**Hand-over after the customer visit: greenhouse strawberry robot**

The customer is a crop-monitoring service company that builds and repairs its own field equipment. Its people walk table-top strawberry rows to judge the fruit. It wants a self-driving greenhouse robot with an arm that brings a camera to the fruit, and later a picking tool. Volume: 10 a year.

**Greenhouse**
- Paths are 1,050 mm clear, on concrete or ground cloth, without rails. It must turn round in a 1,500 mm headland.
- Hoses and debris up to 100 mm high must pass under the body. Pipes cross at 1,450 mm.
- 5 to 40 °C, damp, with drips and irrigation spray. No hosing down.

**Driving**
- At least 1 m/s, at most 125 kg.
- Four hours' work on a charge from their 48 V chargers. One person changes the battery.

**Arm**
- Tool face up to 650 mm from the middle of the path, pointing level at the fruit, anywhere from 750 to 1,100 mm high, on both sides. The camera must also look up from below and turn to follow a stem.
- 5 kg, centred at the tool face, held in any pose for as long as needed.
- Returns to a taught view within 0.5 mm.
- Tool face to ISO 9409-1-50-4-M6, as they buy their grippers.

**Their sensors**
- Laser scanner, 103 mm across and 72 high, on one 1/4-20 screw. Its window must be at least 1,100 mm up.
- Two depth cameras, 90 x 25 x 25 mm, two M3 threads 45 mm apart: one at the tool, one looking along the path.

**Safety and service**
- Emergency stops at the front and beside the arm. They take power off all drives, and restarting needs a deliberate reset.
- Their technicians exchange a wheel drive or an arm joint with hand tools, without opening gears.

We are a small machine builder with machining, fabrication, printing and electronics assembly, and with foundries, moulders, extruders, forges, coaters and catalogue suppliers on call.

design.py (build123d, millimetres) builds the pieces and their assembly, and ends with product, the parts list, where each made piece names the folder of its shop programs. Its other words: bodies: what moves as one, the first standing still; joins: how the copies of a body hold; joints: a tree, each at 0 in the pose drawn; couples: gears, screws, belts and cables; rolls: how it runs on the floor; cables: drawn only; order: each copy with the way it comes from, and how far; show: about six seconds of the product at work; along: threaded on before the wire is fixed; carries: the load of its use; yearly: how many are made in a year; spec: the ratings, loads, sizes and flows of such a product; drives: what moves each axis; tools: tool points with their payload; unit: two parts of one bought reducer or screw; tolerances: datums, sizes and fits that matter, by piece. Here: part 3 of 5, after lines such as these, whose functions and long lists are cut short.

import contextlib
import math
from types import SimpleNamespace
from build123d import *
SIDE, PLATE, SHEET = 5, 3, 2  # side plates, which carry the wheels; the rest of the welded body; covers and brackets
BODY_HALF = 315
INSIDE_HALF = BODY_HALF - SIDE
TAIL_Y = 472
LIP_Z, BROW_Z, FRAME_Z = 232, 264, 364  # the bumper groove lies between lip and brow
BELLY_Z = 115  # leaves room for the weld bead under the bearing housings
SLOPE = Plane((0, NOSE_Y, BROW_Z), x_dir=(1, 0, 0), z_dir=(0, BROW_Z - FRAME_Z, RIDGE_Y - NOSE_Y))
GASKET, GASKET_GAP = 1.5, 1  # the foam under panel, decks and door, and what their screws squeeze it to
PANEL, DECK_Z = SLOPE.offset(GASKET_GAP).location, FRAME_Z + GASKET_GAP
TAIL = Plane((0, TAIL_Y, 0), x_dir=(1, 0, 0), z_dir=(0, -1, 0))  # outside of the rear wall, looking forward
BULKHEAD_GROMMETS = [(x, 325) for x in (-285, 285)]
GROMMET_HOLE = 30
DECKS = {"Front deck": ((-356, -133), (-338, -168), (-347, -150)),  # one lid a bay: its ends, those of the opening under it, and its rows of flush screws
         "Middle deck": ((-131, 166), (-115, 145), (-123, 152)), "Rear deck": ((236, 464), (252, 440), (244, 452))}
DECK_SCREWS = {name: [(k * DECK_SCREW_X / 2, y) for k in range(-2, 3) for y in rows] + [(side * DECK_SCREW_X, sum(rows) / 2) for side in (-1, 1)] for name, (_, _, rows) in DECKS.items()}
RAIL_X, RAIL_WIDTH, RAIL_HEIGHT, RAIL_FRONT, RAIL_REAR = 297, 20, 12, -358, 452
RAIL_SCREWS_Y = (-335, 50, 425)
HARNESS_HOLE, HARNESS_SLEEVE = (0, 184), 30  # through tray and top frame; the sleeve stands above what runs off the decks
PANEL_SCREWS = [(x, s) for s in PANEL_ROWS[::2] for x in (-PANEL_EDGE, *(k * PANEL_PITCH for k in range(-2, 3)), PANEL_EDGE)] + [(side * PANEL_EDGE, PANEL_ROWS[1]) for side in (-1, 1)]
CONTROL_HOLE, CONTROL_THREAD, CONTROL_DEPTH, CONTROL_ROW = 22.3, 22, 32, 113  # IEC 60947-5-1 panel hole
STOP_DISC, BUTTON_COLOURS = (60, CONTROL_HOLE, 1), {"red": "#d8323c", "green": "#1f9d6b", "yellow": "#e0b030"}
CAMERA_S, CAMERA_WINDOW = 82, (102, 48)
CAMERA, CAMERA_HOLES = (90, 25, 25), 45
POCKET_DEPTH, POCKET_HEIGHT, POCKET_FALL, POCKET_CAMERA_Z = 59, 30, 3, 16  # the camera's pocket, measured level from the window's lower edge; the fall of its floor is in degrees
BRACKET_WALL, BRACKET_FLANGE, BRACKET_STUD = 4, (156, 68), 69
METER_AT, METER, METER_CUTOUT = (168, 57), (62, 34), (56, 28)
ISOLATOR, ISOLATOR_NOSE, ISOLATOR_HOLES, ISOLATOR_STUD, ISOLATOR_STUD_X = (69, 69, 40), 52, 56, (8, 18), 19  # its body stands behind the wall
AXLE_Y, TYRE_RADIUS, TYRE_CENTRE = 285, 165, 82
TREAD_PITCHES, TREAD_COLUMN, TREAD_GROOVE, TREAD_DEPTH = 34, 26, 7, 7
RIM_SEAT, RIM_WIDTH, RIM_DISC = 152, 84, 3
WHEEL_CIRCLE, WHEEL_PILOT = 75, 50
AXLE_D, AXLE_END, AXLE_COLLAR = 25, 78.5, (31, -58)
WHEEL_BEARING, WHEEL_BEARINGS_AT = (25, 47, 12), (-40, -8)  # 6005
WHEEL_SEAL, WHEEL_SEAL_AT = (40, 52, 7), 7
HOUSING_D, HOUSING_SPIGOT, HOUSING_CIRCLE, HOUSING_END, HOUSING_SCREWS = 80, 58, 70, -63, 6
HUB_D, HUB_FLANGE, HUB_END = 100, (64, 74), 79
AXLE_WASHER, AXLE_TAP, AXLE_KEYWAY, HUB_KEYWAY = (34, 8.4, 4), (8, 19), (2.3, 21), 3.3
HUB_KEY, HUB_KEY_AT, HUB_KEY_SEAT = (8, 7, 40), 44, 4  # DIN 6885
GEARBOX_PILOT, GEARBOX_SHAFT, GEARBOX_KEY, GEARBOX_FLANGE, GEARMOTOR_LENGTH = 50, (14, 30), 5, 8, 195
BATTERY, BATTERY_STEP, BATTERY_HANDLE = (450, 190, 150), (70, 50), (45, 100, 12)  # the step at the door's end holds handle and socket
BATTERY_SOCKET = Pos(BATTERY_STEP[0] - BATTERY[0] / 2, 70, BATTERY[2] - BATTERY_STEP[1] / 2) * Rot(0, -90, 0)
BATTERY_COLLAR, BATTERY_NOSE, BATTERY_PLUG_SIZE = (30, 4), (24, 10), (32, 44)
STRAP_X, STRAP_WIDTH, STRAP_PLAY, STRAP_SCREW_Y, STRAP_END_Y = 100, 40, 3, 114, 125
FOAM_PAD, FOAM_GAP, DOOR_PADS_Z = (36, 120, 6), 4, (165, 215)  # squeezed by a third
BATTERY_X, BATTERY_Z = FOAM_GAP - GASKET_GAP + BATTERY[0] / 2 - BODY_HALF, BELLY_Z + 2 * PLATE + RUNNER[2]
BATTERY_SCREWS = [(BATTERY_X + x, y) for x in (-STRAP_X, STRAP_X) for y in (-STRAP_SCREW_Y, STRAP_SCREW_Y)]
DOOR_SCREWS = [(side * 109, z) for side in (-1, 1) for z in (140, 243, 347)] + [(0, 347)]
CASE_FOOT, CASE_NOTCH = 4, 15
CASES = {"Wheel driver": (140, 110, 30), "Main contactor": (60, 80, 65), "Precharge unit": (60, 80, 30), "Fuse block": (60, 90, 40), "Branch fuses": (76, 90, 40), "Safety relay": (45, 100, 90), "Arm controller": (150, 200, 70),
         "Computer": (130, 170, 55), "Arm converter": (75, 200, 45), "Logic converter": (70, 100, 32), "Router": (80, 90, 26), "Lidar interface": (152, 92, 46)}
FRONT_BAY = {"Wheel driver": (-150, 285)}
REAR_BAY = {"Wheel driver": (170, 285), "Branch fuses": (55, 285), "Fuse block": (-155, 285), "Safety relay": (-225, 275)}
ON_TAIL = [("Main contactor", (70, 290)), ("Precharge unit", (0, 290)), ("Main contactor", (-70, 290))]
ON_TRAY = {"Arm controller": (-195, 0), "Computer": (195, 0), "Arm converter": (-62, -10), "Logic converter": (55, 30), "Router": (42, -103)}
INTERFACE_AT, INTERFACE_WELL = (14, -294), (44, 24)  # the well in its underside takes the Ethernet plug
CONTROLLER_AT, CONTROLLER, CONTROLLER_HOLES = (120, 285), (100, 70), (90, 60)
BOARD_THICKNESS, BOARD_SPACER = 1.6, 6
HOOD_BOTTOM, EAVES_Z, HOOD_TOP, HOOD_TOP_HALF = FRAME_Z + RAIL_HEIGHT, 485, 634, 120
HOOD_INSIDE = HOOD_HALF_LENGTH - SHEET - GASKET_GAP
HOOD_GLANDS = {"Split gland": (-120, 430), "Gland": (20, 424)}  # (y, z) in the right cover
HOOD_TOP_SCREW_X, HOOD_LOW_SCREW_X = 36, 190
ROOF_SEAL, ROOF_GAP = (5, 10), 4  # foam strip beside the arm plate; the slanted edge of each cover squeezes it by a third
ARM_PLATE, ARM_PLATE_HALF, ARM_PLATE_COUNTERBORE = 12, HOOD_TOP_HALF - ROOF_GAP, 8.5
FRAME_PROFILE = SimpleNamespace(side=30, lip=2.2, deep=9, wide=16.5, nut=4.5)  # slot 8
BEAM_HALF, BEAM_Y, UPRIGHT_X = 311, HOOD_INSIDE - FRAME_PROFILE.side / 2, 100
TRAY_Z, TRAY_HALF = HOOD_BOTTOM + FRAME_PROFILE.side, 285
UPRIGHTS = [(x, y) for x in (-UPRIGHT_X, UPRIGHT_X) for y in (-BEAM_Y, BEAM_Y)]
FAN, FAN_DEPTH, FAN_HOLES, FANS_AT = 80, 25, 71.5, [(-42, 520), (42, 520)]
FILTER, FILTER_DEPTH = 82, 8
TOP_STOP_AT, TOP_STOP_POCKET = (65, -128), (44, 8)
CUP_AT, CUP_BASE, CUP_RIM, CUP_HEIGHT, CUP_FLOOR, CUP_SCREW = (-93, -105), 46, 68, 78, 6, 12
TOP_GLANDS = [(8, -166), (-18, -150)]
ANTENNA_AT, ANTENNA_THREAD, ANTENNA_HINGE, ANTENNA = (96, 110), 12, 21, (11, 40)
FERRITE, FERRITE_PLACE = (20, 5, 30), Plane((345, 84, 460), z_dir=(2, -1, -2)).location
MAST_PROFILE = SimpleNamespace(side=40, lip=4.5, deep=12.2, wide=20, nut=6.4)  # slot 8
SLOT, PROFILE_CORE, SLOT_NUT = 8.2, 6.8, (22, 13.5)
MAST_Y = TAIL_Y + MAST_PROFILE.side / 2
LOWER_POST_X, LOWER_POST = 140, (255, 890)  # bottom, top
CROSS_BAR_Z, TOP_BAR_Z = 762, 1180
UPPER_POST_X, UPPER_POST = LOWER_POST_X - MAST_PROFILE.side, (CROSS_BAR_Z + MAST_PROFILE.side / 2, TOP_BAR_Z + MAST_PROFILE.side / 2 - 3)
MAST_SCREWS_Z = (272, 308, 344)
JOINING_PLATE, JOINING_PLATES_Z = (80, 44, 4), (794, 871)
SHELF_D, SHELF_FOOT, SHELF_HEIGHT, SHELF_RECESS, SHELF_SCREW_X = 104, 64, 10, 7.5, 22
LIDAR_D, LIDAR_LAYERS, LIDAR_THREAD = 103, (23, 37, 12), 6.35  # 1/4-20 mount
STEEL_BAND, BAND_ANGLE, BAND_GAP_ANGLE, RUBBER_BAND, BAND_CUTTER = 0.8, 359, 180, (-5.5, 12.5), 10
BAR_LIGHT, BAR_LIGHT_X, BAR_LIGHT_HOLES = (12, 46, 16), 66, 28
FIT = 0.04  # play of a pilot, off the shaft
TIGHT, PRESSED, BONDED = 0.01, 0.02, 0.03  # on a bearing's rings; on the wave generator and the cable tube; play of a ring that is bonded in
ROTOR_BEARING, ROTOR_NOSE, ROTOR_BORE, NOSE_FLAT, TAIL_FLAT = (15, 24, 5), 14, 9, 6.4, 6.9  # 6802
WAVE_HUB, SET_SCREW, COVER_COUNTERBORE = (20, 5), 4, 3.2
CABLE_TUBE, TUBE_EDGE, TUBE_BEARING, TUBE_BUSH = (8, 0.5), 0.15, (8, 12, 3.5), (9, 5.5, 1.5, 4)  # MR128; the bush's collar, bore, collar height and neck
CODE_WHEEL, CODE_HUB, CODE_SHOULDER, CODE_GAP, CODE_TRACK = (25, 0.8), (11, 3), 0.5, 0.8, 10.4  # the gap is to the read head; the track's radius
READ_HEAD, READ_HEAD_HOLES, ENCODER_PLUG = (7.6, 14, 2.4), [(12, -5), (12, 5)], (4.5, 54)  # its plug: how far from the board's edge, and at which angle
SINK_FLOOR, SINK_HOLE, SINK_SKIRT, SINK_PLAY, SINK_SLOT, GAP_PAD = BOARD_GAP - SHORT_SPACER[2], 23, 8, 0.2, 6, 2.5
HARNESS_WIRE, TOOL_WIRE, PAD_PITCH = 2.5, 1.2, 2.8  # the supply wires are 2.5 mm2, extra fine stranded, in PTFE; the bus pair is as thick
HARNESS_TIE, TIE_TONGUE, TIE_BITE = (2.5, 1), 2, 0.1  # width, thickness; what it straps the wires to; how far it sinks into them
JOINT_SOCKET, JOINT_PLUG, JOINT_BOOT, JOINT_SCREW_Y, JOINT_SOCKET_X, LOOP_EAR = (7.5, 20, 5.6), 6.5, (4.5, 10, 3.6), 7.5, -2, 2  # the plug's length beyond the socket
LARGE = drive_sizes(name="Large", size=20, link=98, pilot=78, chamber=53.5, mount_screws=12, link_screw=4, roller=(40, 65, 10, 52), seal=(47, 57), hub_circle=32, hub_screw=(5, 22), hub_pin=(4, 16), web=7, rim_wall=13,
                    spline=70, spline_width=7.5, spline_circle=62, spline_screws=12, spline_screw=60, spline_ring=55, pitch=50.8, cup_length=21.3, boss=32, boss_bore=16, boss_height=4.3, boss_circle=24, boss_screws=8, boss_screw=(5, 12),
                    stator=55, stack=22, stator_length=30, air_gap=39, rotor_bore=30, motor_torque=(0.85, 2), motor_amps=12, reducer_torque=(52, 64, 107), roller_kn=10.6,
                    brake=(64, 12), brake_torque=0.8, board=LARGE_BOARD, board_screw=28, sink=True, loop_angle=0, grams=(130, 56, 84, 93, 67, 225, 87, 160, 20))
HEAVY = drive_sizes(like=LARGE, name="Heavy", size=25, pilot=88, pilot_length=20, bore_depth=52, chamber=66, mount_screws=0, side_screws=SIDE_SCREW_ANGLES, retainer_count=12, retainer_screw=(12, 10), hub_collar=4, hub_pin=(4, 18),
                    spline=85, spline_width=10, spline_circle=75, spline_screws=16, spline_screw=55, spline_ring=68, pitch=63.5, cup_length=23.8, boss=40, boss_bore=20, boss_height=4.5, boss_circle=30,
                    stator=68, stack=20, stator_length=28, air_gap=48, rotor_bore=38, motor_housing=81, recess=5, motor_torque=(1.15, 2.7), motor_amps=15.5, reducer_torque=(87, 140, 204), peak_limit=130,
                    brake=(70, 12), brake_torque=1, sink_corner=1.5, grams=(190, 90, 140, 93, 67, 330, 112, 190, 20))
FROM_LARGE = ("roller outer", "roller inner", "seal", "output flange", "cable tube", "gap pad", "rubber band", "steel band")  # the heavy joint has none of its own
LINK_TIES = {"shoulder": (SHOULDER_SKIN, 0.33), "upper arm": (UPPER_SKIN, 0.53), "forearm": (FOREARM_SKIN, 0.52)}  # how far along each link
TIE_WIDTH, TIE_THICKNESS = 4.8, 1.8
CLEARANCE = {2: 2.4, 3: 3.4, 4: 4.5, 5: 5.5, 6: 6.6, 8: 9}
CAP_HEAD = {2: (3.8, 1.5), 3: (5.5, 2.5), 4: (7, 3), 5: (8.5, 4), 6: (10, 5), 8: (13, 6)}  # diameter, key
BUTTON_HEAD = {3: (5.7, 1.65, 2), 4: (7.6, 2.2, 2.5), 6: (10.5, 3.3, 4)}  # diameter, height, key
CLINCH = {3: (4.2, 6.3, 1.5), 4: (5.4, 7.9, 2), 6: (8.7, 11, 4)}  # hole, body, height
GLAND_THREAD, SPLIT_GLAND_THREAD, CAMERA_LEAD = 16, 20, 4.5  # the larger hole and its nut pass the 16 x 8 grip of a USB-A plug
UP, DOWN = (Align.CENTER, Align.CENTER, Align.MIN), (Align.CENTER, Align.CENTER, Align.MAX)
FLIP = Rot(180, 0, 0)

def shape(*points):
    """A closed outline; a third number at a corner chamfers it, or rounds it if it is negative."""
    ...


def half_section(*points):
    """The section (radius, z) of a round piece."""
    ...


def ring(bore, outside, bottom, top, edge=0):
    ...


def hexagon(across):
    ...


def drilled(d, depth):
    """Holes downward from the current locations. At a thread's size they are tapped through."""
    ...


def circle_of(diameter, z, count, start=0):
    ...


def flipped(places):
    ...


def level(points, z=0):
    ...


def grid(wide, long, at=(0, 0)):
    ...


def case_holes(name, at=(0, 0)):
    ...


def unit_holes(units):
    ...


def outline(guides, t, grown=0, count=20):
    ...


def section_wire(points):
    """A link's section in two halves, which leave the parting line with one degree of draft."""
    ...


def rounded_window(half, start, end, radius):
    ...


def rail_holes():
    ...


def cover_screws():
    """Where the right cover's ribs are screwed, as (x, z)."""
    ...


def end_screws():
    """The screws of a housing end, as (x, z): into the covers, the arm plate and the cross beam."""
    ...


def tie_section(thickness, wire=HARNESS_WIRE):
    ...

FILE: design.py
def make_brake_disc(d):
    """Lined on both faces."""
    r, length = d.brake_notch - 1, d.brake[1]
    with BuildPart() as disc:
        revolve(half_section((0, -1.2), (9, -1.2), (9, -2), (r, -2), (r, -4), (9, -4), (9, 1 - length), (0, 1 - length)), Axis.Z)
        with BuildSketch():
            Circle(ROTOR_BEARING[0] / 2)
            split(bisect_by=Plane.YZ.offset(TAIL_FLAT + 0.02), keep=Keep.BOTTOM)
        extrude(amount=-length, mode=Mode.SUBTRACT)
    return disc.part


def make_code_wheel():
    """The output's encoder is optical, so that the motor's magnet can't disturb it. Its metal hub is bonded onto the cable tube, with its shoulder on the tube's end."""
    (outside, thickness), (hub, length), bore = CODE_WHEEL, CODE_HUB, (CABLE_TUBE[0] + TIGHT + PRESSED) / 2
    lip, face = CABLE_TUBE[0] / 2 - CABLE_TUBE[1], thickness - CODE_SHOULDER
    with BuildPart() as wheel:
        revolve(half_section((lip, -CODE_SHOULDER, 0.2), (outside / 2, -CODE_SHOULDER), (outside / 2, face), (hub / 2, face), (hub / 2, length, 0.3), (bore, length, 0.3), (bore, 0), (lip, 0)), Axis.Z)
    return wheel.part


def make_read_head():
    """Stands on the driver board, and looks at the code wheel's track through its window."""
    with BuildPart() as head:
        with Locations((CODE_TRACK, 0)):
            Box(*READ_HEAD, align=UP)
            with Locations((0, 0, READ_HEAD[2])):
                Box(4, 4, 0.3, align=DOWN, mode=Mode.SUBTRACT)
        with Locations(level(READ_HEAD_HOLES, READ_HEAD[2])):
            drilled(2, READ_HEAD[2])
    return head.part


def connector_boot(face, way):
    """The potted back of a joint connector, round its solder cups."""
    length, wide, high = JOINT_BOOT
    extrude(Plane.YZ.offset(face) * rounded_window(wide / 2, -high / 2, high / 2, 1.5), length, dir=(way, 0, 0))


def jack_screws(x):
    return [Pos(x, side * JOINT_SCREW_Y, 0) * Rot(0, 90, 0) for side in (-1, 1)]


def make_joint_socket():
    """Its wires are soldered in when they have passed the tube. Two M2 threads run through it: for its own screws, and for the plug's. The contacts are not drawn"""
    with BuildPart() as socket:
        Box(*JOINT_SOCKET, align=(Align.MIN, Align.CENTER, Align.CENTER))
        connector_boot(0, -1)
        with Locations(jack_screws(JOINT_SOCKET[0])):
            drilled(2, JOINT_SOCKET[0])
    return socket.part


def make_joint_plug():
    """Two captive jack screws draw it home, and lock it."""
    face, back = JOINT_SOCKET[0], JOINT_SOCKET[0] + JOINT_PLUG
    with BuildPart() as plug:
        with Locations((face, 0, 0)):
            Box(JOINT_PLUG, *JOINT_SOCKET[1:], align=(Align.MIN, Align.CENTER, Align.CENTER))
        connector_boot(back, 1)
        with Locations(jack_screws(face)):
            Cylinder(1, 3, align=DOWN)
        with Locations(jack_screws(back)):
            Cylinder(2, 3, align=UP)
    return plug.part


def make_cable_plug(outside, length, thread, depth):
    """A keyed plug with a screw ring."""
    with BuildPart() as plug:
        revolve(half_section((thread / 2, 0), (outside / 2, 0, 0.3), (outside / 2, depth + 3, 0.5), (thread / 2, depth + 3), (thread / 2, length, 1), (0, length), (0, depth), (thread / 2, depth)), Axis.Z)
    return plug.part


def make_harness_tie(wire):
    """Drawn tight, a little into the wires."""
    wide, thick = HARNESS_TIE
    with BuildPart() as tie:
        extrude(tie_section(thick, wire), wide / 2, both=True)
        with Locations((0, -1.5 * HARNESS_WIRE - thick + 2 * TIE_BITE, 0)):  # its head
            Box(4.5, 3.5, 4.2, align=(Align.CENTER, Align.MAX, Align.CENTER))
    return tie.part


def make_tube_bush():
    """Keeps the tool's wires off the last tube's end."""
    collar, bore, height, neck = TUBE_BUSH
    seat = CABLE_TUBE[0] / 2 - CABLE_TUBE[1] + PRESSED
    with BuildPart() as bush:
        revolve(half_section((bore / 2, -neck, 0.3), (seat, -neck, 0.3), (seat, 0), (collar / 2, 0), (collar / 2, height), (bore / 2, height, -1.2)), Axis.Z)
    return bush.part


def make_gap_pad(board):
    """Drawn free, on the heat sink's floor; the board's switches squeeze it by a quarter."""
    wide, start, end = board.gap_pad
    with BuildPart() as pad:
        extrude(rounded_window(wide / 2, start, end, 0.5), GAP_PAD)
    return pad.part


def make_ring(outside, bore, height):
    """A ring magnet, spacer, bush, washer or legend disc."""
    with BuildPart() as part:
        revolve(ring(bore, outside, 0, height), Axis.Z)
    return part.part


def make_ball_ring(sizes, outer):
    bore, outside, width = sizes
    split_at = bore + 0.32 * (outside - bore)
    with BuildPart() as race:
        revolve(ring(split_at + 0.4, outside, 0, width, 0.3) if outer else ring(bore, split_at, 0, width, 0.3), Axis.Z)
    return race.part


def make_lip_seal(shaft, outside, width):
    """The rubber is drawn free: its lip presses on the shaft, and its jacket on the bore."""
    lip, jacket, wall = shaft / 2 - 0.2, outside / 2 + 0.1, min(1, (outside - shaft) / 7)
    with BuildPart() as seal:
        revolve(half_section((jacket, 0, 0.3), (jacket, width), (lip + wall, width), (lip, 0.35 * width), (lip + 0.8 * wall, 0.15 * width), (lip + 1.7 * wall, width - wall),
                             (outside / 2 - wall, width - wall), (outside / 2 - wall, 0)), Axis.Z)
    return seal.part


def make_o_ring(bore, cord):
    with BuildPart() as o_ring:
        Torus((bore + cord) / 2, cord / 2)
    return o_ring.part


def make_rubber_band(d):
    """Covers the turning link's screws; its skirt runs clear of the cartridge's flange. It is drawn as stretched"""
    start, end = RUBBER_BAND
    with BuildPart() as band:
        revolve(half_section((d.neck / 2 + 0.1, start), (d.link / 2, start, 0.3), (d.link / 2, end, 0.5), (d.neck / 2 - 0.15, end), (d.neck / 2 - 0.15, 0.5), (d.neck / 2 + 0.1, 0)), Axis.Z)
    return band.part


# ================================================================ bought: wheels
def make_tyre():
    """13 x 5.00-6 turf tyre, with a herringbone of blocks."""
    seat, bead, crown = RIM_SEAT / 2, RIM_WIDTH / 2, TYRE_RADIUS - TREAD_DEPTH
    both = lambda points: [*points, *[(r, -z, *rest) for r, z, *rest in points[::-1]]]
    wall = both([(seat, bead), (seat + 13, bead), (104, 60, -25), (126, 64, -40), (crown - 6, 55), (crown, 27)])
    room = both([(seat, bead - 8), (seat + 15, bead - 7), (106, 53, -20), (125, 57, -35), (crown - 12, 49), (crown - 7, 26)])
    tread = Solid.extrude(Pos(0, -30, 0) * half_section(*both([(crown - 4, 27), (crown - 13, 53), (crown - 12, 61), (TYRE_RADIUS - 7, 58), (TYRE_RADIUS + 1, 20)])), (0, 60, 0)) & Cylinder(TYRE_RADIUS, 140)
    pitch = 2 * math.pi * TYRE_RADIUS / TREAD_PITCHES
    brick = Box(40, TREAD_COLUMN * math.sqrt(2) - TREAD_GROOVE + 1, pitch / math.sqrt(2) - TREAD_GROOVE)
    blocks = [Rot(0, 0, column % 2 * 180 / TREAD_PITCHES) * (tread & Pos(TYRE_RADIUS - 10, 0, column * TREAD_COLUMN) * Rot(45 if column % 2 else -45, 0, 0) * brick) for column in range(-2, 3)]
    with BuildPart() as tyre:
        revolve(half_section(*wall, *room[::-1]), Axis.Z)
        with PolarLocations(0, TREAD_PITCHES):
            add(blocks)
    return tyre.part


def make_rim():
    seat, bead, disc = RIM_SEAT / 2, RIM_WIDTH / 2, HUB_FLANGE[1] - TYRE_CENTRE
    with BuildPart() as rim:
        revolve(half_section((seat, bead), (seat + 12, bead), (seat + 12, bead + 2), (seat - 2, bead + 2, -3), (seat - 2, disc + RIM_DISC), (WHEEL_PILOT / 2, disc + RIM_DISC), (WHEEL_PILOT / 2, disc),
                             (seat - 2, disc), (seat - 2, -bead - 2, -3), (seat + 12, -bead - 2), (seat + 12, -bead), (seat, -bead)), Axis.Z)
        with Locations(circle_of(WHEEL_CIRCLE, disc + RIM_DISC, 4, 45)):
            drilled(CLEARANCE[8], RIM_DISC)
    return rim.part


def make_gearmotor_case():
    """Flange, planetary gearbox, motor, brake and encoder"""
    pilot = (GEARBOX_PILOT - FIT) / 2
    with BuildPart() as case:
        revolve(half_section((8.6, 3), (pilot, 3, 0.5), (pilot, 0), (30, 0), (30, -68, 1), (27, -68), (27, -72), (28.5, -72), (28.5, -165, 1), (25, -165), (25, -GEARMOTOR_LENGTH, 3), (0, -GEARMOTOR_LENGTH), (0, -20), (8.6, -20)), Axis.Z)
        with BuildSketch():
            RectangleRounded(62, 62, 6)
            Circle(20, mode=Mode.SUBTRACT)
            with PolarLocations(HOUSING_CIRCLE / 2, 4, 45):
                Circle(CLEARANCE[5] / 2, mode=Mode.SUBTRACT)
        extrude(amount=-GEARBOX_FLANGE)
    return case.part


def make_gearmotor_shaft():
    """The gearbox's output, with its key"""
    r, length = (GEARBOX_SHAFT[0] - 0.02) / 2, GEARBOX_SHAFT[1]
    with BuildPart() as shaft:
        revolve(half_section((0, -19.8), (8.5, -19.8), (8.5, 4), (r, 4), (r, length, 0.5), (0, length)), Axis.Z)
        with Locations((0, 0, 6)):
            Box(r + 2, GEARBOX_KEY - 0.02, length - 10, align=(Align.MIN, Align.CENTER, Align.MIN))
    return shaft.part


def make_hub_key():
    with BuildPart() as key:
        with BuildSketch():
            SlotOverall(HUB_KEY[2], HUB_KEY[0])
        extrude(amount=HUB_KEY[1])
    return key.part


# ================================================================ bought: electrics and sensors
def make_battery():
    (long, wide, high), (reach, across, bar) = BATTERY, BATTERY_HANDLE
    with BuildPart() as battery:
        Box(long, wide, high, align=UP)
        chamfer(battery.edges(), 3)
        with Locations((-long / 2, 0, high)):
            Box(2 * BATTERY_STEP[0], wide, 2 * BATTERY_STEP[1], mode=Mode.SUBTRACT)
        with BuildSketch(Plane.XY.offset(BATTERY_SOCKET.position.Z)):  # handle
            with Locations((BATTERY_SOCKET.position.X, 0)):
                RectangleRounded(2 * reach, across, bar + 4)
                RectangleRounded(2 * (reach - bar), across - 2 * bar, 4, mode=Mode.SUBTRACT)
        extrude(amount=bar / 2, both=True)
        with Locations(BATTERY_SOCKET):
            Cylinder(BATTERY_COLLAR[0] / 2, BATTERY_COLLAR[1], align=UP)
            Cylinder(BATTERY_NOSE[0] / 2, BATTERY_COLLAR[1] + BATTERY_NOSE[1], align=UP)
    return battery.part


def make_foam(wide, long, thickness):
    with BuildPart() as pad:
        Box(wide, long, thickness, align=DOWN)
    return pad.part


def make_case(name, fins=False, terminals=True, feet=True):
    """A boxed unit with a foot at each corner, or else four M4 holes in its back, and its terminals along one end."""
    wide, long, high = CASES[name]
    with BuildPart() as case:
        Box(wide, long, high, align=UP)
        fillet(case.edges().filter_by(Axis.Z), 4)
        chamfer(case.edges().group_by(Axis.Z)[-1], 1.5)
        if feet:
            with Locations(level(grid(wide, long), CASE_FOOT)):
                Box(2 * CASE_NOTCH, 2 * CASE_NOTCH, high, align=UP, mode=Mode.SUBTRACT)
        with Locations(flipped(level(case_holes(name)))):
            drilled(CLEARANCE[4] if feet else 4, 9)
        if fins:
            with Locations((0, 0, high)), GridLocations(9, 0, (wide - 16) // 9, 1):
                Box(5, long, 7, align=DOWN, mode=Mode.SUBTRACT)
        if terminals:
            with Locations((0, long / 2 + 2, high / 2)):
                Box(wide - 16, 6, 12)
    return case.part


def make_lidar_interface():
    case = make_case("Lidar interface", terminals=False, feet=False)
    with BuildPart() as box:
        add(case)
        with Locations(FLIP):
            drilled(*INTERFACE_WELL)
    return box.part


def make_fan_filter():
    """Its louvres shed drips and spray; the mat behind them is not drawn"""
    opening = FAN_HOLES - 9
    with BuildPart() as cover:
        with BuildSketch():
            RectangleRounded(FILTER, FILTER, 4)
            RectangleRounded(FAN - 4, opening, 2, mode=Mode.SUBTRACT)
            with Locations(grid(FAN_HOLES, FAN_HOLES)):
                Circle(CLEARANCE[4] / 2, mode=Mode.SUBTRACT)
        extrude(amount=FILTER_DEPTH)
        with Locations([Pos(0, row, FILTER_DEPTH / 2) * Rot(-45, 0, 0) for row in range(-24, 25, 6)]):
            Box(FAN - 2, FILTER_DEPTH + 1, 1)
    return cover.part


def make_ferrite():
    outside, bore, length = FERRITE
    with BuildPart() as sleeve:
        revolve(half_section((bore / 2, -length / 2), (outside / 2, -length / 2, -4), (outside / 2, length / 2, -4), (bore / 2, length / 2)), Axis.Z)
    return sleeve.part


def make_antenna():
    """Its blade is folded down at the hinge."""
    d, length = ANTENNA
    with BuildPart() as antenna:
        revolve(half_section((0, -10), (ANTENNA_THREAD / 2, -10, 0.5), (ANTENNA_THREAD / 2, 0), (8, 0), (8, 5, 1), (4.5, 5), (4.5, ANTENNA_HINGE), (0, ANTENNA_HINGE)), Axis.Z)
        hinge = Pos(0, 0, ANTENNA_HINGE) * Rot(0, 98, 0)
        revolve(hinge * half_section((0, -7), (d / 2, -7, -2), (d / 2, 10), (d / 2 - 1.5, length, -2), (0, length)), Axis.Z.located(hinge))
    return antenna.part


def make_fan():
    with BuildPart() as fan:
        with BuildSketch():
            RectangleRounded(FAN, FAN, 4)
            Circle(FAN / 2 - 2, mode=Mode.SUBTRACT)
            with Locations(grid(FAN_HOLES, FAN_HOLES)):
                Circle(2, mode=Mode.SUBTRACT)
        extrude(amount=FAN_DEPTH)
        Cylinder(16, FAN_DEPTH - 2, align=UP)
        with PolarLocations(0, 2, 0, 180):  # struts
            Box(FAN - 2, 3, 2, align=UP)
        for across in (42, 54, 66):  # finger guard
            revolve(ring(across, across + 3, FAN_DEPTH - 1.5, FAN_DEPTH), Axis.Z)
        with Locations((0, 0, FAN_DEPTH)), PolarLocations(0, 2, 0, 180):
            Box(FAN - 2, 3, 1.5, align=DOWN)
        with Locations([place * Rot(35, 0, 0) for place in circle_of(50, FAN_DEPTH / 2, 7)]):  # blades, drawn fast to the frame
            Box(22, 16, 1.2)
    return fan.part


def control_barrel():
    """What lies behind a 22 mm control: its threaded barrel and its contacts."""
    revolve(half_section((0, 0), (CONTROL_THREAD / 2, 0), (CONTROL_THREAD / 2, -14), (9.5, -14), (9.5, -CONTROL_DEPTH, 1), (0, -CONTROL_DEPTH)), Axis.Z)


def make_stop_body():
    with BuildPart() as body:
        revolve(half_section((0, 0), (14.75, 0), (14.75, 19, 1), (0, 19)), Axis.Z)
        control_barrel()
    return body.part


def make_stop_head():
    with BuildPart() as head:
        revolve(half_section((0, 19), (15.5, 19), (16, 30), (20, 32), (20, 37, -2), (10, 39, -20), (0, 39)), Axis.Z)
    return head.part


def make_button_body():
    with BuildPart() as body:
        revolve(half_section((0, 0), (15, 0), (15, 9, 1.5), (12, 9), (12, 5), (0, 5)), Axis.Z)
        control_barrel()
    return body.part


def make_button_lens():
    with BuildPart() as lens:
        revolve(half_section((0, 5), (11.9, 5), (11.9, 10.5, -1.5), (0, 10.5)), Axis.Z)
    return lens.part


def hexagon_flange(height):
    extrude(hexagon(28), height)


def make_key_switch():
    with BuildPart() as switch:
        hexagon_flange(6)
        revolve(half_section((0, 6), (12, 6), (11, 16, 1), (0, 16)), Axis.Z)
        control_barrel()
        with BuildSketch(Plane.YZ):  # the key's bow
            with Locations((0, 22)):
                RectangleRounded(16, 16, 5)
                Circle(2.5, mode=Mode.SUBTRACT)
        extrude(amount=1.5, both=True)
    return switch.part


def make_capped_socket():
    with BuildPart() as socket:
        hexagon_flange(4)
        revolve(half_section((0, 4), (12.5, 4), (12.5, 14, 1.5), (0, 14)), Axis.Z)
        control_barrel()
        with Locations(circle_of(26, 14, 12)):  # grip of the cap
            drilled(3, 8)
        with BuildSketch(Plane.XZ.rotated((0, 0, 75))):  # the cap's tether
            with Locations((11, 12)):
                Circle(11)
                Circle(10, mode=Mode.SUBTRACT)
        extrude(amount=1.2, both=True)
    return socket.part


def make_isolator():
    """Its sealed flange lies behind the wall, and its knob reaches through. Each cable's lug goes onto a stud; lugs, nuts and caps are not drawn"""
    with BuildPart() as switch:
        Box(*ISOLATOR, align=DOWN)
        fillet(switch.edges().filter_by(Axis.Z), 6)
        revolve(half_section((0, 0), (ISOLATOR_NOSE / 2, 0), (ISOLATOR_NOSE / 2, 11, 2), (0, 11)), Axis.Z)
        Box(12, 44, 27, align=UP)
        with Locations(grid(ISOLATOR_HOLES, ISOLATOR_HOLES)):
            drilled(4, 9)
        with Locations(circle_of(2 * ISOLATOR_STUD_X, -ISOLATOR[2], 2)):
            Cylinder(ISOLATOR_STUD[0] / 2, ISOLATOR_STUD[1], align=DOWN)
    return switch.part


def make_panel_nut(thread, across):
    with BuildPart() as nut:
        with BuildSketch():
            RegularPolygon(across / 2, 6, major_radius=False)
            Circle(thread / 2, mode=Mode.SUBTRACT)
        extrude(amount=5)
    return nut.part


def make_meter():
    wide, high = METER_CUTOUT[0] - 0.2, METER_CUTOUT[1] - 0.2
    with BuildPart() as meter:
        Box(*METER, 2, align=UP)
        with Locations((0, 0, 2)):
            Box(METER[0] - 12, METER[1] - 12, 0.5, align=DOWN, mode=Mode.SUBTRACT)
        Box(wide, high, 14, align=DOWN)
        for side in (-1, 1):  # barbs on sprung arms
            extrude(Plane.XZ * shape((side * wide / 2, -SHEET), (side * (wide / 2 + 0.7), -SHEET), (side * wide / 2, -7)), 5, both=True)
            with Locations((side * (wide / 2 - 1.7), 0, -1)):
                Box(1.2, high, 13, align=DOWN, mode=Mode.SUBTRACT)
    return meter.part


def make_camera_body():
    """Stands on its back, and looks along z."""
    with BuildPart() as body:
        with BuildSketch():
            SlotOverall(*CAMERA[:2])
        extrude(amount=CAMERA[2])
        fillet(body.edges().group_by(Axis.Z)[0], 3)
        with BuildSketch(Plane.XY.offset(CAMERA[2])):
            SlotOverall(CAMERA[0] - 4, CAMERA[1] - 4)
        extrude(amount=-2, mode=Mode.SUBTRACT)
        with Locations(flipped(circle_of(CAMERA_HOLES, 0, 2))):
            drilled(3, 5)
    return body.part


def make_camera_glass():
    with BuildPart() as glass:
        with BuildSketch(Plane.XY.offset(CAMERA[2] - 2)):
            SlotOverall(CAMERA[0] - 4, CAMERA[1] - 4)
        extrude(amount=1.8)
        for x, lens in ((-32, 9), (-17, 9), (4, 12), (33, 9)):
            with Locations((x, 0, CAMERA[2])):
                drilled(lens, 1)
    return glass.part


def make_lidar_layer(layer):
    """0: the base with its tapped mount, 1: the window, 2: the cap."""
    bottom, top, r = sum(LIDAR_LAYERS[:layer]), sum(LIDAR_LAYERS[:layer + 1]), LIDAR_D / 2 - (layer == 1) * 0.7
    with BuildPart() as lidar:
        revolve(half_section((0, bottom), (r, bottom, (layer == 0) * 1.5), (r, top, (layer == 2) * -5), (0, top)), Axis.Z)
        if layer == 0:
            with Locations(FLIP):
                drilled(LIDAR_THREAD, 9)
    return lidar.part


def make_bar_light():
    """Stands on its back beside the camera, and shines along z."""
    wide, long, high = BAR_LIGHT
    with BuildPart() as light:
        Box(wide, long, high, align=UP)
        with Locations((0, 0, high)):  # its window
            Box(wide - 3, long - 6, 0.5, align=DOWN, mode=Mode.SUBTRACT)
        with Locations(flipped(circle_of(BAR_LIGHT_HOLES, 0, 2, 90))):
            drilled(3, 5)
    return light.part


def make_screw_in(thread, length, body, height, nose=0):
    """A socket or sensor that screws in up to its shoulder; a plug screws onto its nose."""
    with BuildPart() as part:
        revolve(half_section((0, -length), (thread / 2, -length, 0.5), (thread / 2, 0), (body / 2, 0), (body / 2, height, 0.7), (0, height)), Axis.Z)
        if nose:
            Cylinder(thread / 2, height + nose, align=UP)
    return part.part


def make_arm_plug():
    with BuildPart() as plug:
        revolve(half_section((GLAND_THREAD / 2, 0), (12, 0, 1), (12, 14, 1), (10, 14), (9, 34), (6, 40), (0, 40), (0, 8), (GLAND_THREAD / 2, 8)), Axis.Z)
    return plug.part


def make_gland():
    with BuildPart() as gland:
        revolve(half_section((5, -8), (GLAND_THREAD / 2, -8), (GLAND_THREAD / 2, 0), (7.6, 0), (7.6, 5.5), (10.6, 5.5), (10.6, 19), (7.6, 25, -2), (5, 25)), Axis.Z)
        with BuildSketch():
            RegularPolygon(9.5, 6, major_radius=False)
            Circle(5, mode=Mode.SUBTRACT)
        extrude(amount=3.5)
    return gland.part


def make_split_gland():
    """Its two halves close round a lead that already has its plugs; they are drawn as one"""
    bore, r = CAMERA_LEAD / 2, SPLIT_GLAND_THREAD / 2
    with BuildPart() as gland:
        revolve(half_section((r - 3, -8), (r, -8, 0.5), (r, 5.5), (r + 1.5, 5.5), (r + 1.5, 19), (r - 2, 25, -2), (bore, 25), (bore, 10), (r - 3, 10)), Axis.Z)
        with BuildSketch():
            RegularPolygon(r + 2, 6, major_radius=False)
            Circle(r - 3, mode=Mode.SUBTRACT)
        extrude(amount=3.5)
    return gland.part


def make_grommet(panel, sleeve=0):
    groove, lip = GROMMET_HOLE / 2, GROMMET_HOLE / 2 + 2
    with BuildPart() as grommet:
        revolve(half_section((12, -2.5, 1), (lip, -2.5, 1.8), (lip, 0), (groove, 0), (groove, panel), (lip, panel), (lip, panel + 2.5, 1.8), (12, panel + 2.5, 1)), Axis.Z)
        if sleeve:
            revolve(ring(24, 28, panel, panel + sleeve), Axis.Z)
    return grommet.part


def make_round_tie(diameter):
    with BuildPart() as tie:
        revolve(ring(diameter, diameter + 2 * TIE_THICKNESS, -TIE_WIDTH / 2, TIE_WIDTH / 2), Axis.Z)
        with Locations((diameter / 2 + 0.5, 0)):  # its head
            Box(5, 7, 7, align=(Align.MIN, Align.CENTER, Align.CENTER))
    return tie.part


def make_link_tie(link):
    """A cable tie drawn tight round a link."""
    guides, t = LINK_TIES[link]
    step = 0.01 * TIE_WIDTH / max((a - b).length for a, b in zip(outline(guides, t - 0.01), outline(guides, t + 0.01)))
    with BuildPart() as tie:
        for grown, mode in ((TIE_THICKNESS + 0.4, Mode.ADD), (0.15, Mode.SUBTRACT)):
            add(Solid.make_loft([section_wire(outline(guides, t + side * step, grown)) for side in (-1, 1)]), mode=mode)
    return tie.part


# ================================================================ bought: fasteners
def key_socket(top, across, depth):
    extrude(Pos(0, 0, top) * hexagon(across), depth, dir=(0, 0, -1), mode=Mode.SUBTRACT)


def make_cap_screw(d, length):
    head, key = CAP_HEAD[round(d)]
    with BuildPart() as screw:
        revolve(half_section((0, -length), (d / 2, -length, 0.1 * d), (d / 2, 0), (head / 2, 0), (head / 2, d, 0.1 * d), (0, d)), Axis.Z)
        key_socket(d, key, 0.55 * d)
    return screw.part


def make_button_screw(d, length):
    head, height, key = BUTTON_HEAD[d]
    with BuildPart() as screw:
        revolve(half_section((0, -length), (d / 2, -length, 0.1 * d), (d / 2, 0), (head / 2, 0), (head / 2, 0.2 * height), (0.3 * head, height, -0.3 * d), (0, height)), Axis.Z)
        key_socket(height, key, 0.6 * height)
    return screw.part


def make_countersunk_screw(d, length):
    with BuildPart() as screw:
        revolve(half_section((0, -length), (d / 2, -length, 0.1 * d), (d / 2, -0.62 * d), (1.12 * d, 0), (0, 0)), Axis.Z)
        key_socket(0, BUTTON_HEAD[d][2], 0.4 * d)
    return screw.part


def make_wheel_bolt():
    with BuildPart() as bolt:
        Cylinder(4, 12, align=DOWN)
        with BuildSketch():
            RegularPolygon(6.5, 6, major_radius=False)
        extrude(amount=5.3)
    return bolt.part


def make_set_screw():
    with BuildPart() as screw:
        revolve(half_section((0, -SET_SCREW), (1.5, -SET_SCREW, 0.35), (1.5, 0), (0, 0)), Axis.Z)
        key_socket(0, 1.5, 1.5)
    return screw.part


def make_pin(d, length):
    with BuildPart() as pin:
        revolve(half_section((0, 0), (d / 2, 0, 0.1 * d), (d / 2, length, 0.1 * d), (0, length)), Axis.Z)
    return pin.part


def make_nut():
    with BuildPart() as nut:
        with BuildSketch():
            RegularPolygon(2.75, 6, major_radius=False)
            Circle(1.5, mode=Mode.SUBTRACT)
        extrude(amount=2.4)
    return nut.part


def make_clinch_nut(d):
    shank, body, height = CLINCH[d]
    with BuildPart() as nut:
        revolve(half_section((d / 2, -0.9), (shank / 2, -0.9), (shank / 2, 0), (body / 2, 0), (body / 2, height), (d / 2, height)), Axis.Z)
    return nut.part


def make_slot_nut(profile, d):
    """Its shoulders bear on the slot's lips at z = 0; the slot runs along x."""
    half, low = SLOT_NUT[1] / 2, -profile.nut
    with BuildPart() as nut:
        extrude(Plane.YZ * shape((-half, 0), (-half, low, 2.4), (half, low, 2.4), (half, 0), (3.9, 0), (3.9, 1.2), (-3.9, 1.2), (-3.9, 0)), SLOT_NUT[0] / 2, both=True)
        with Locations((0, 0, 1.2)):
            drilled(d, profile.nut + 1.2)
    return nut.part


def make_end_cap():
    with BuildPart() as cap:
        with BuildSketch():
            RectangleRounded(MAST_PROFILE.side, MAST_PROFILE.side, MAST_PROFILE.side / 10)
        extrude(amount=3)
        fillet(cap.edges().group_by(Axis.Z)[-1], 2)
        with GridLocations(MAST_PROFILE.side - 10, MAST_PROFILE.side - 10, 2, 2):  # pegs, whose crush ribs are drawn as a plain oversize
            Cylinder(2.52, 7, align=DOWN)
    return cap.part


# ================================================================ where every copy sits, and in which order it is fitted
PLACES, BODIES, JOINS, ORDER = {}, {"chassis": []}, [], []
BENCHES = [ORDER]
ABOVE, BELOW = (0, 0, 1), (0, 0, -1)


def heading(place, way):
    return tuple(round(c, 5) + 0.0 for c in (place * Pos(*way)).position - place.position)

def put(pieces, places, way=ABOVE, travel=40, body="chassis", join=None, **words):
    """Adds copies of a piece, or of the parts of one bought unit, and the steps that fit them; each comes from the given way of its own frame."""
    pieces = [pieces] if isinstance(pieces, str) else pieces
    bodies, steps, names = [body] * len(pieces) if isinstance(body, str) else body, {}, []
    for place in places if isinstance(places, list) else [places]:
        for piece, owner in zip(pieces, bodies):
            PLACES.setdefault(piece, []).append(place)
            names.append(f"{piece}-{len(PLACES[piece])}")
            BODIES.setdefault(owner, []).append(names[-1])
            steps.setdefault(heading(place, way), []).append(names[-1])
            if join:
                JOINS.append([names[-1], *join])
    for source, copies in steps.items():
        BENCHES[-1].append({"put": copies, **(words or {"from": source, "travel": travel} if BENCHES[-1] else {})})
    return names[0] if len(names) == 1 else names


@contextlib.contextmanager
def aside(name, place=Location(), way=ABOVE, travel=60, path=None):
    """What is put within is built on a bench, and then fitted as one."""
    BENCHES.append([])
    yield
    ORDER.append({"group": name, "steps": BENCHES.pop()})
    BENCHES[-1].append({"put": ["@" + name], **({"path": path} if path else {"from": heading(place, way), "travel": travel})})


def within(frame, places):
    return [frame * place for place in places]


def up(z):
    return Pos(0, 0, z)


def fit_control(parts, face, panel, lift=0):
    """A 22 mm control through a panel, and its nut behind; face is the panel's outside."""
    put(parts, face * up(lift), travel=60)
    put("Control nut", face * up(-panel) * FLIP)


def fit_case(name, face, behind=None, in_bay=False):
    """A boxed unit on a panel's face, screwed through its feet from the open side, or from behind a panel so thick. In a bay it comes down through the deck's opening, and then across."""
    put(name, face, travel=20, **({"path": [list(heading(face, (0, 0, 95))), [0, 0, 160]]} if in_bay else {}))
    if behind:
        put("Button screw M4x8", within(face, flipped(level(case_holes(name), -behind))), travel=15)
    else:
        put("Cap screw M4x10", within(face, level(case_holes(name), CASE_FOOT)), travel=15, **({"path": [list(heading(face, (0, 0, 100))), [0, 0, 160]]} if in_bay else {}))


def fit_slot_nuts(name, profile, faces, way, travel):
    """Slid in along the slot; each face has x along the slot and z out of the profile."""
    put(name, [face * up(-profile.lip) for face in faces], way, travel)


def build_body():
    """TIG welded; the outside seams are dressed flush and their corners rounded by hand, and then it is coated."""
    tub = put("Tub", Location())
    sides = [put("Right side plate", Plane.YZ.offset(INSIDE_HALF).location, join=(tub, "weld"))]
    with aside("left side", LEFT_SIDE, BELOW):
        sides.append(put("Left side plate", LEFT_SIDE, join=(tub, "weld")))
        put("Clinch nut M4", within(LEFT_SIDE, level(DOOR_SCREWS, SIDE)), travel=10, join=(sides[-1], "press"))
    channels = put("Mast channel", within(TAIL.location, level([(-LOWER_POST_X, 0), (LOWER_POST_X, 0)], PLATE)), join=(tub, "weld"))
    with aside("front bulkhead", travel=260):
        cross = [put("Front bulkhead", FRONT_WALL, join=(tub, "weld"))]
        put("Clinch nut M3", within(FRONT_WALL, flipped(level(grid(*CONTROLLER_HOLES, CONTROLLER_AT)))), travel=10, join=(cross[0], "press"))
        put("Clinch nut M4", within(FRONT_WALL, flipped(level(unit_holes(FRONT_BAY)))), travel=10, join=(cross[0], "press"))
    with aside("rear bulkhead", travel=260):
        cross.append(put("Rear bulkhead", REAR_WALL, join=(tub, "weld")))
        put("Clinch nut M4", within(REAR_WALL, flipped(level(unit_holes(REAR_BAY)))), travel=10, join=(cross[1], "press"))
    cross.append(put("Bumper channel", Location(), ABOVE, 150, join=(tub, "weld")))
    with aside("top frame"):
        cross.append(put("Top frame", Location(), join=(tub, "weld")))
        for size, places in ((3, within(SLOPE.location, level(PANEL_SCREWS, -PLATE))), (3, level(sum(DECK_SCREWS.values(), []), FRAME_Z - PLATE)), (6, level(rail_holes(), FRAME_Z - PLATE))):
            put(f"Clinch nut M{size}", flipped(places), travel=10, join=(cross[-1], "press"))
    JOINS.extend([piece, side, "weld"] for piece in cross for side in sides)
    JOINS.extend([piece, cross[-1], "weld"] for piece in (*cross[:3], *channels))


def build_wheel(wheel, at):
    inward, aft = Vector(heading(at, BELOW)), Vector(0, 20, 0)
    with aside(wheel + " drive", path=[list(inward * 96), [0, 0, 90], list(inward * 60 + aft), [0, 0, 200]]):
        put("Bearing housing", at)
        put(["Wheel bearing outer", "Wheel bearing inner"], at * up(WHEEL_BEARINGS_AT[0]), BELOW, body=["chassis", wheel])
        put("Axle", at, BELOW, 160, wheel)
        put("Bearing spacer", at, travel=120, body=wheel)
        put(["Wheel bearing outer", "Wheel bearing inner"], at * up(WHEEL_BEARINGS_AT[1]), travel=100, body=["chassis", wheel])
        put("Wheel seal", at * up(WHEEL_SEAL_AT), travel=90, join=(f"Bearing housing-{len(PLACES['Bearing housing'])}", "press"))
        put(["Gearmotor case", "Gearmotor shaft"], at * up(HOUSING_END), BELOW, body=["chassis", wheel])
        put("Cap screw M5x16", within(at, flipped(circle_of(HOUSING_CIRCLE, HOUSING_END - GEARBOX_FLANGE, 4, 45))))
    put("Button screw M6x16", within(at, circle_of(HOUSING_CIRCLE, 0, HOUSING_SCREWS)))
    put("Hub key", at * Pos(AXLE_D / 2 - HUB_KEY_SEAT, 0, HUB_KEY_AT) * Rot(0, 90, 0), travel=15, body=wheel)
    put("Wheel hub", at, travel=90, body=wheel)
    put("Axle washer", at * up(HUB_END), body=wheel)
    put("Cap screw M8x20", at * up(HUB_END + AXLE_WASHER[2]), body=wheel)
    put(["Rim", "Tyre"], at * up(TYRE_CENTRE), travel=120, body=wheel)
    put("Wheel bolt", within(at, circle_of(WHEEL_CIRCLE, HUB_FLANGE[1] + RIM_DISC, 4, 45)), body=wheel)


def build_mast():
    half = MAST_PROFILE.side / 2
    floor = half - MAST_PROFILE.deep
    sides = [Pos(0, MAST_Y, 0), Pos(0, MAST_Y, 0) * Rot(0, 0, 180)]
    faces = lambda x, z, turns=(90, -90): [side * Pos(x, 0, z) * Rot(0, 0, turn) * Pos(half, 0, 0) * Rot(0, 90, 0) for side in sides for turn in turns]
    wall = [Pos(x, TAIL_Y, z) * Rot(0, 0, -90) * Rot(0, 90, 0) for x in (-LOWER_POST_X, LOWER_POST_X) for z in MAST_SCREWS_Z]
    with aside("mast", way=(0, 1, 0)):
        put("Cross bar", Pos(0, MAST_Y, CROSS_BAR_Z) * Rot(0, -90, 0))
        put("Lower post", [side * Pos(LOWER_POST_X, 0, 0) for side in sides], (1, 0, 0))
        put("Cap screw M8x45", [side * Pos(LOWER_POST_X + floor, 0, CROSS_BAR_Z) * Rot(0, 90, 0) for side in sides], travel=60)
        fit_slot_nuts("Mast slot nut", MAST_PROFILE, wall, (1, 0, 0), 150)
        fit_slot_nuts("Mast slot nut", MAST_PROFILE, [face for z in JOINING_PLATES_Z for face in faces(LOWER_POST_X, z)], (-1, 0, 0), 120)
        with aside("mast head", travel=130):
            put("Top bar", Pos(0, MAST_Y, TOP_BAR_Z) * Rot(0, -90, 0))
            put("Upper post", [side * Pos(UPPER_POST_X, 0, 0) for side in sides], (1, 0, 0))
            put("Cap screw M8x45", [side * Pos(UPPER_POST_X + floor, 0, TOP_BAR_Z) * Rot(0, 90, 0) for side in sides], travel=60)
            fit_slot_nuts("Mast slot nut", MAST_PROFILE, [face for z in JOINING_PLATES_Z for face in faces(UPPER_POST_X, z)], (1, 0, 0), 120)
            with aside("lidar"):
                put("Lidar shelf", SHELF)
                put(["Lidar base", "Lidar window", "Lidar cap"], SHELF * up(SHELF_HEIGHT))
                put("Lidar screw", SHELF * up(SHELF_RECESS) * FLIP)
            put("Cap screw M6x35", within(SHELF, flipped(circle_of(2 * SHELF_SCREW_X, -half - floor, 2))), travel=60)
        for z in JOINING_PLATES_Z:
            put("Joining plate", [face * Rot(0, 0, 90) for face in faces(LOWER_POST_X - half, z)])
        put("Button screw M6x14", [face * up(JOINING_PLATE[2]) for x in (LOWER_POST_X, UPPER_POST_X) for z in JOINING_PLATES_Z for face in faces(x, z)])
        for post, x, (_, top) in (("Lower post", LOWER_POST_X, LOWER_POST), ("Upper post", UPPER_POST_X, UPPER_POST)):
            for k, side in enumerate(sides):
                put("End cap", side * Pos(x, 0, top), join=(f"{post}-{k + 1}", "press"))
    put("Button screw M6x16", [face * up(2 * PLATE) for face in wall], path=[[0, -60, 0], [0, 0, 160]])


def build_electrics():
    put("Sleeve grommet", Pos(*HARNESS_HOLE, FRAME_Z - PLATE), travel=15)
    for wall, units in ((FRONT_WALL, FRONT_BAY), (REAR_WALL, REAR_BAY)):
        put("Body grommet", within(wall, level(BULKHEAD_GROMMETS)), travel=15)
        for name, at in units.items():
            fit_case(name, on_bulkhead(wall, at), in_bay=True)
    for name, at in ON_TAIL:
        fit_case(name, on_bulkhead(TAIL.location, at), PLATE, in_bay=True)
    holes = grid(*CONTROLLER_HOLES, CONTROLLER_AT)
    put("Board spacer", within(FRONT_WALL, level(holes, PLATE)), travel=15)
    put("Controller board", CONTROLLER_PLACE, travel=15)
    put("Cap screw M3x14", within(FRONT_WALL, level(holes, PLATE + BOARD_SPACER + BOARD_THICKNESS)), travel=20)
    put("Isolator", ISOLATOR_PLACE, path=[[0, -80, 0], [0, 0, 160]])
    put("Button screw M4x8", within(TAIL_PLACES["isolator"], level(grid(ISOLATOR_HOLES, ISOLATOR_HOLES))), travel=15)
    fit_control("Charge socket", TAIL_PLACES["charge"], PLATE)


def build_battery():
    """To change it: isolator off, door off, plug off, and it is drawn out by its handle from under the pads' slip film."""
    middle = sum(DECKS["Middle deck"][1]) / 2
    put("Battery runner", level([(BATTERY_X, -STRAP_SCREW_Y), (BATTERY_X, STRAP_SCREW_Y)], BELLY_Z + PLATE), path=[[50, middle, 0], [0, 0, 260]])
    put("Battery tray", up(BATTERY_Z - PLATE), path=[[50, middle, 0], [0, 0, 260]])
    for x in (-STRAP_X, STRAP_X):
        with aside(f"strap at {x}", path=[[0, middle, 0], [0, 0, 260]]):
            strap = put("Battery strap", BATTERY_PLACE * Pos(x, 0, 0))
            put("Clinch nut M6", within(BATTERY_PLACE, level([(x, -STRAP_SCREW_Y), (x, STRAP_SCREW_Y)], PLATE)), travel=10, join=(strap, "press"))
            put("Foam pad", BATTERY_PLACE * Pos(x, 0, BATTERY[2] + FOAM_GAP), BELOW, 180, join=(strap, "glue"))
    put("Button screw M6x25", flipped(level(BATTERY_SCREWS, BELLY_Z)))
    put("Battery", BATTERY_PLACE, (-1, 0, 0), 600)
    put("Battery plug", BATTERY_PLUG, travel=80)
    inside = LEFT_SIDE * up(-GASKET_GAP)
    with aside("battery door", inside, BELOW, 160):
        door = put("Battery door", inside * up(-PLATE))
        put("Door gasket", inside, travel=15, join=(door, "glue"))
        put("Foam pad", [inside * Pos(0, z, 0) * FLIP * Rot(0, 0, 90) for z in DOOR_PADS_Z], BELOW, 15, join=(door, "glue"))
    put("Button screw M4x12", within(inside, flipped(level(DOOR_SCREWS, -PLATE))), travel=14)


def build_panel_and_deck():
    window = PANEL * Pos(0, CAMERA_S, 0)
    studs = level([(-BRACKET_STUD, 0), (BRACKET_STUD, 0)])
    with aside("control panel", PANEL):
        panel = put("Control panel", PANEL)
        put("Stud M3x10", within(window * up(SHEET), flipped(studs)), BELOW, 15, join=(panel, "press"))
        put("Panel gasket", PANEL * up(-GASKET), BELOW, 15, join=(panel, "glue"))
        put("Stop disc", CONTROLS["stop"])
        fit_control(["Stop body", "Stop head"], CONTROLS["stop"], SHEET, STOP_DISC[2])
        fit_control("Key switch", CONTROLS["key"], SHEET)
        fit_control("Service socket", CONTROLS["socket"], SHEET)
        for colour in BUTTON_COLOURS:
            fit_control([f"{colour.title()} button body", f"{colour.title()} button lens"], CONTROLS[colour], SHEET)
        put("Battery meter", PANEL * Pos(*METER_AT, SHEET), join=(panel, "snap"))
        with aside("front camera", window, BELOW):
            put("Camera bracket", POCKET)
            fit_camera(POCKET * Plane.XZ.offset(-POCKET_DEPTH).location * Pos(0, POCKET_CAMERA_Z, 0), BRACKET_WALL)
        put("Nut M3", within(window * up(-BRACKET_WALL), flipped(studs)))
    put("Button screw M3x8", within(PANEL, level(PANEL_SCREWS, SHEET)))
    for name in DECKS:
        with aside(name.lower()):
            lid = put(name, up(DECK_Z))
            put(name + " gasket", up(DECK_Z - GASKET), BELOW, 15, join=(lid, "glue"))
            if name == "Front deck":
                put("Tray grommet", Pos(*INTERFACE_AT, DECK_Z), travel=15)
                put("Interface gasket", INTERFACE_PLACE * up(-GASKET_GAP), travel=15, join=(lid, "glue"))
                fit_case("Lidar interface", INTERFACE_PLACE, SHEET + GASKET_GAP)
        put("Countersunk screw M3x8", level(DECK_SCREWS[name], DECK_Z + SHEET))
    put("Deck rail", level([(-RAIL_X, 0), (RAIL_X, 0)], FRAME_Z))
    put("Countersunk screw M6x20", level([(x, y) for x in (-RAIL_X, RAIL_X) for y in RAIL_SCREWS_Y], HOOD_BOTTOM))


def fit_camera(back, sheet, body="chassis"):
    put(["Camera body", "Camera glass"], back, travel=POCKET_DEPTH, body=body)
    put(f"Cap screw M3x{sheet + 4}", within(back, flipped(circle_of(CAMERA_HOLES, -sheet, 2))), travel=15, body=body)


def build_housing():
    middle, faces = HOOD_BOTTOM + FRAME_PROFILE.side / 2, [HOOD * Rot(0, 0, turn) * Plane.XZ.offset(HOOD_INSIDE).location for turn in (0, 180)]
    floor, ends = FRAME_PROFILE.side / 2 - FRAME_PROFILE.deep, [face * up(GASKET_GAP) for face in faces]
    with aside("housing frame"):
        with aside("equipment tray"):
            tray = put("Equipment tray", HOOD * up(TRAY_Z))
            put("Clinch nut M4", within(HOOD, flipped(level(unit_holes(ON_TRAY), TRAY_Z))), travel=10, join=(tray, "press"))
            put("Tray grommet", Pos(*HARNESS_HOLE, TRAY_Z))
            for name in ON_TRAY:
                fit_case(name, on_tray(name))
        put("Cross beam", [HOOD * Pos(0, y, middle) * Rot(0, -90, 0) for y in (-BEAM_Y, BEAM_Y)], (-1, 0, 0))
        put("Upright", within(HOOD, level(UPRIGHTS, TRAY_Z + SHEET)))
        put("Cap screw M8x40", within(HOOD, flipped(level(UPRIGHTS, middle - floor))), travel=60)
        for side in (-1, 1):
            fit_slot_nuts("Frame slot nut", FRAME_PROFILE, [face * Pos(side * HOOD_LOW_SCREW_X, middle, 0) for face in faces], (side, 0, 0), 140)
        with aside("arm plate"):
            plate = put("Arm plate", TOP)
            put("Roof seal", [TOP * Rot(0, 0, turn) * Pos(ARM_PLATE_HALF, 0, -ROOF_SEAL[1] / 2) * Rot(0, -90, 0) for turn in (0, 180)], BELOW, 15, join=(plate, "glue"))
            put("Antenna", TOP * Pos(*ANTENNA_AT))
            fit_control(["Stop body", "Stop head"], TOP * Pos(*TOP_STOP_AT), ARM_PLATE - TOP_STOP_POCKET[1])
            put("Gland", within(TOP, level(TOP_GLANDS)))
        put("Cap screw M8x20", within(TOP, level(UPRIGHTS, -ARM_PLATE_COUNTERBORE)))
    put("Cap screw M6x40", within(HOOD, level(grid(2 * RAIL_X, 2 * BEAM_Y), middle + floor)), travel=60)
    for name, side, glands in (("Right cover", HOOD, HOOD_GLANDS), ("Left cover", HOOD * Rot(0, 0, 180), {})):
        with aside(name.lower(), side, (1, 0, 0)):
            cover = put(name, side)
            for k, (offset, nuts) in enumerate(((HOOD_INSIDE - SHEET, flipped(level(cover_screws()))), (-HOOD_INSIDE, level(cover_screws(), SHEET))), 1):
                place = side * Plane.XZ.offset(offset).location
                with aside(f"{name.lower()} rib {k}", place, (-1, 0, 0)):
                    rib = put("Cover rib", place, join=(cover, "weld"))
                    put("Clinch nut M4", within(place, nuts), travel=10, join=(rib, "press"))
            for gland, (y, z) in glands.items():
                put(gland, side * Pos(BODY_HALF, y, z) * Rot(0, 90, 0))
                put(gland + " nut", side * Pos(BODY_HALF - SHEET, y, z) * Rot(0, -90, 0))
    with aside("housing front", ends[0]):
        front = put("Housing front", ends[0])
        put("Housing gasket", ends[0] * up(-GASKET), BELOW, 15, join=(front, "glue"))
    with aside("housing rear", ends[1]):
        rear = put("Housing rear", ends[1])
        put("Housing gasket", ends[1] * up(-GASKET), BELOW, 15, join=(rear, "glue"))
        put("Fan", within(ends[1], flipped(level(FANS_AT))))  # they blow inward; the air leaves beside the tray and under the cross beams
        put("Fan filter", within(ends[1], level(FANS_AT, SHEET)))
        put("Button screw M4x16", within(ends[1], level([hole for at in FANS_AT for hole in grid(FAN_HOLES, FAN_HOLES, at)], SHEET + FILTER_DEPTH)))
    put("Button screw M4x8", [end * place for end in ends for place in level(end_screws(), SHEET)])
    put("Sample cup", TOP * Pos(*CUP_AT))
    put("Button screw M4x12", within(TOP * Pos(*CUP_AT), circle_of(2 * CUP_SCREW, CUP_FLOOR, 2, 90)), travel=90)


def joint_piece(d, piece):
    return f"{(LARGE if d is HEAVY and piece in FROM_LARGE else d).name} {piece}"
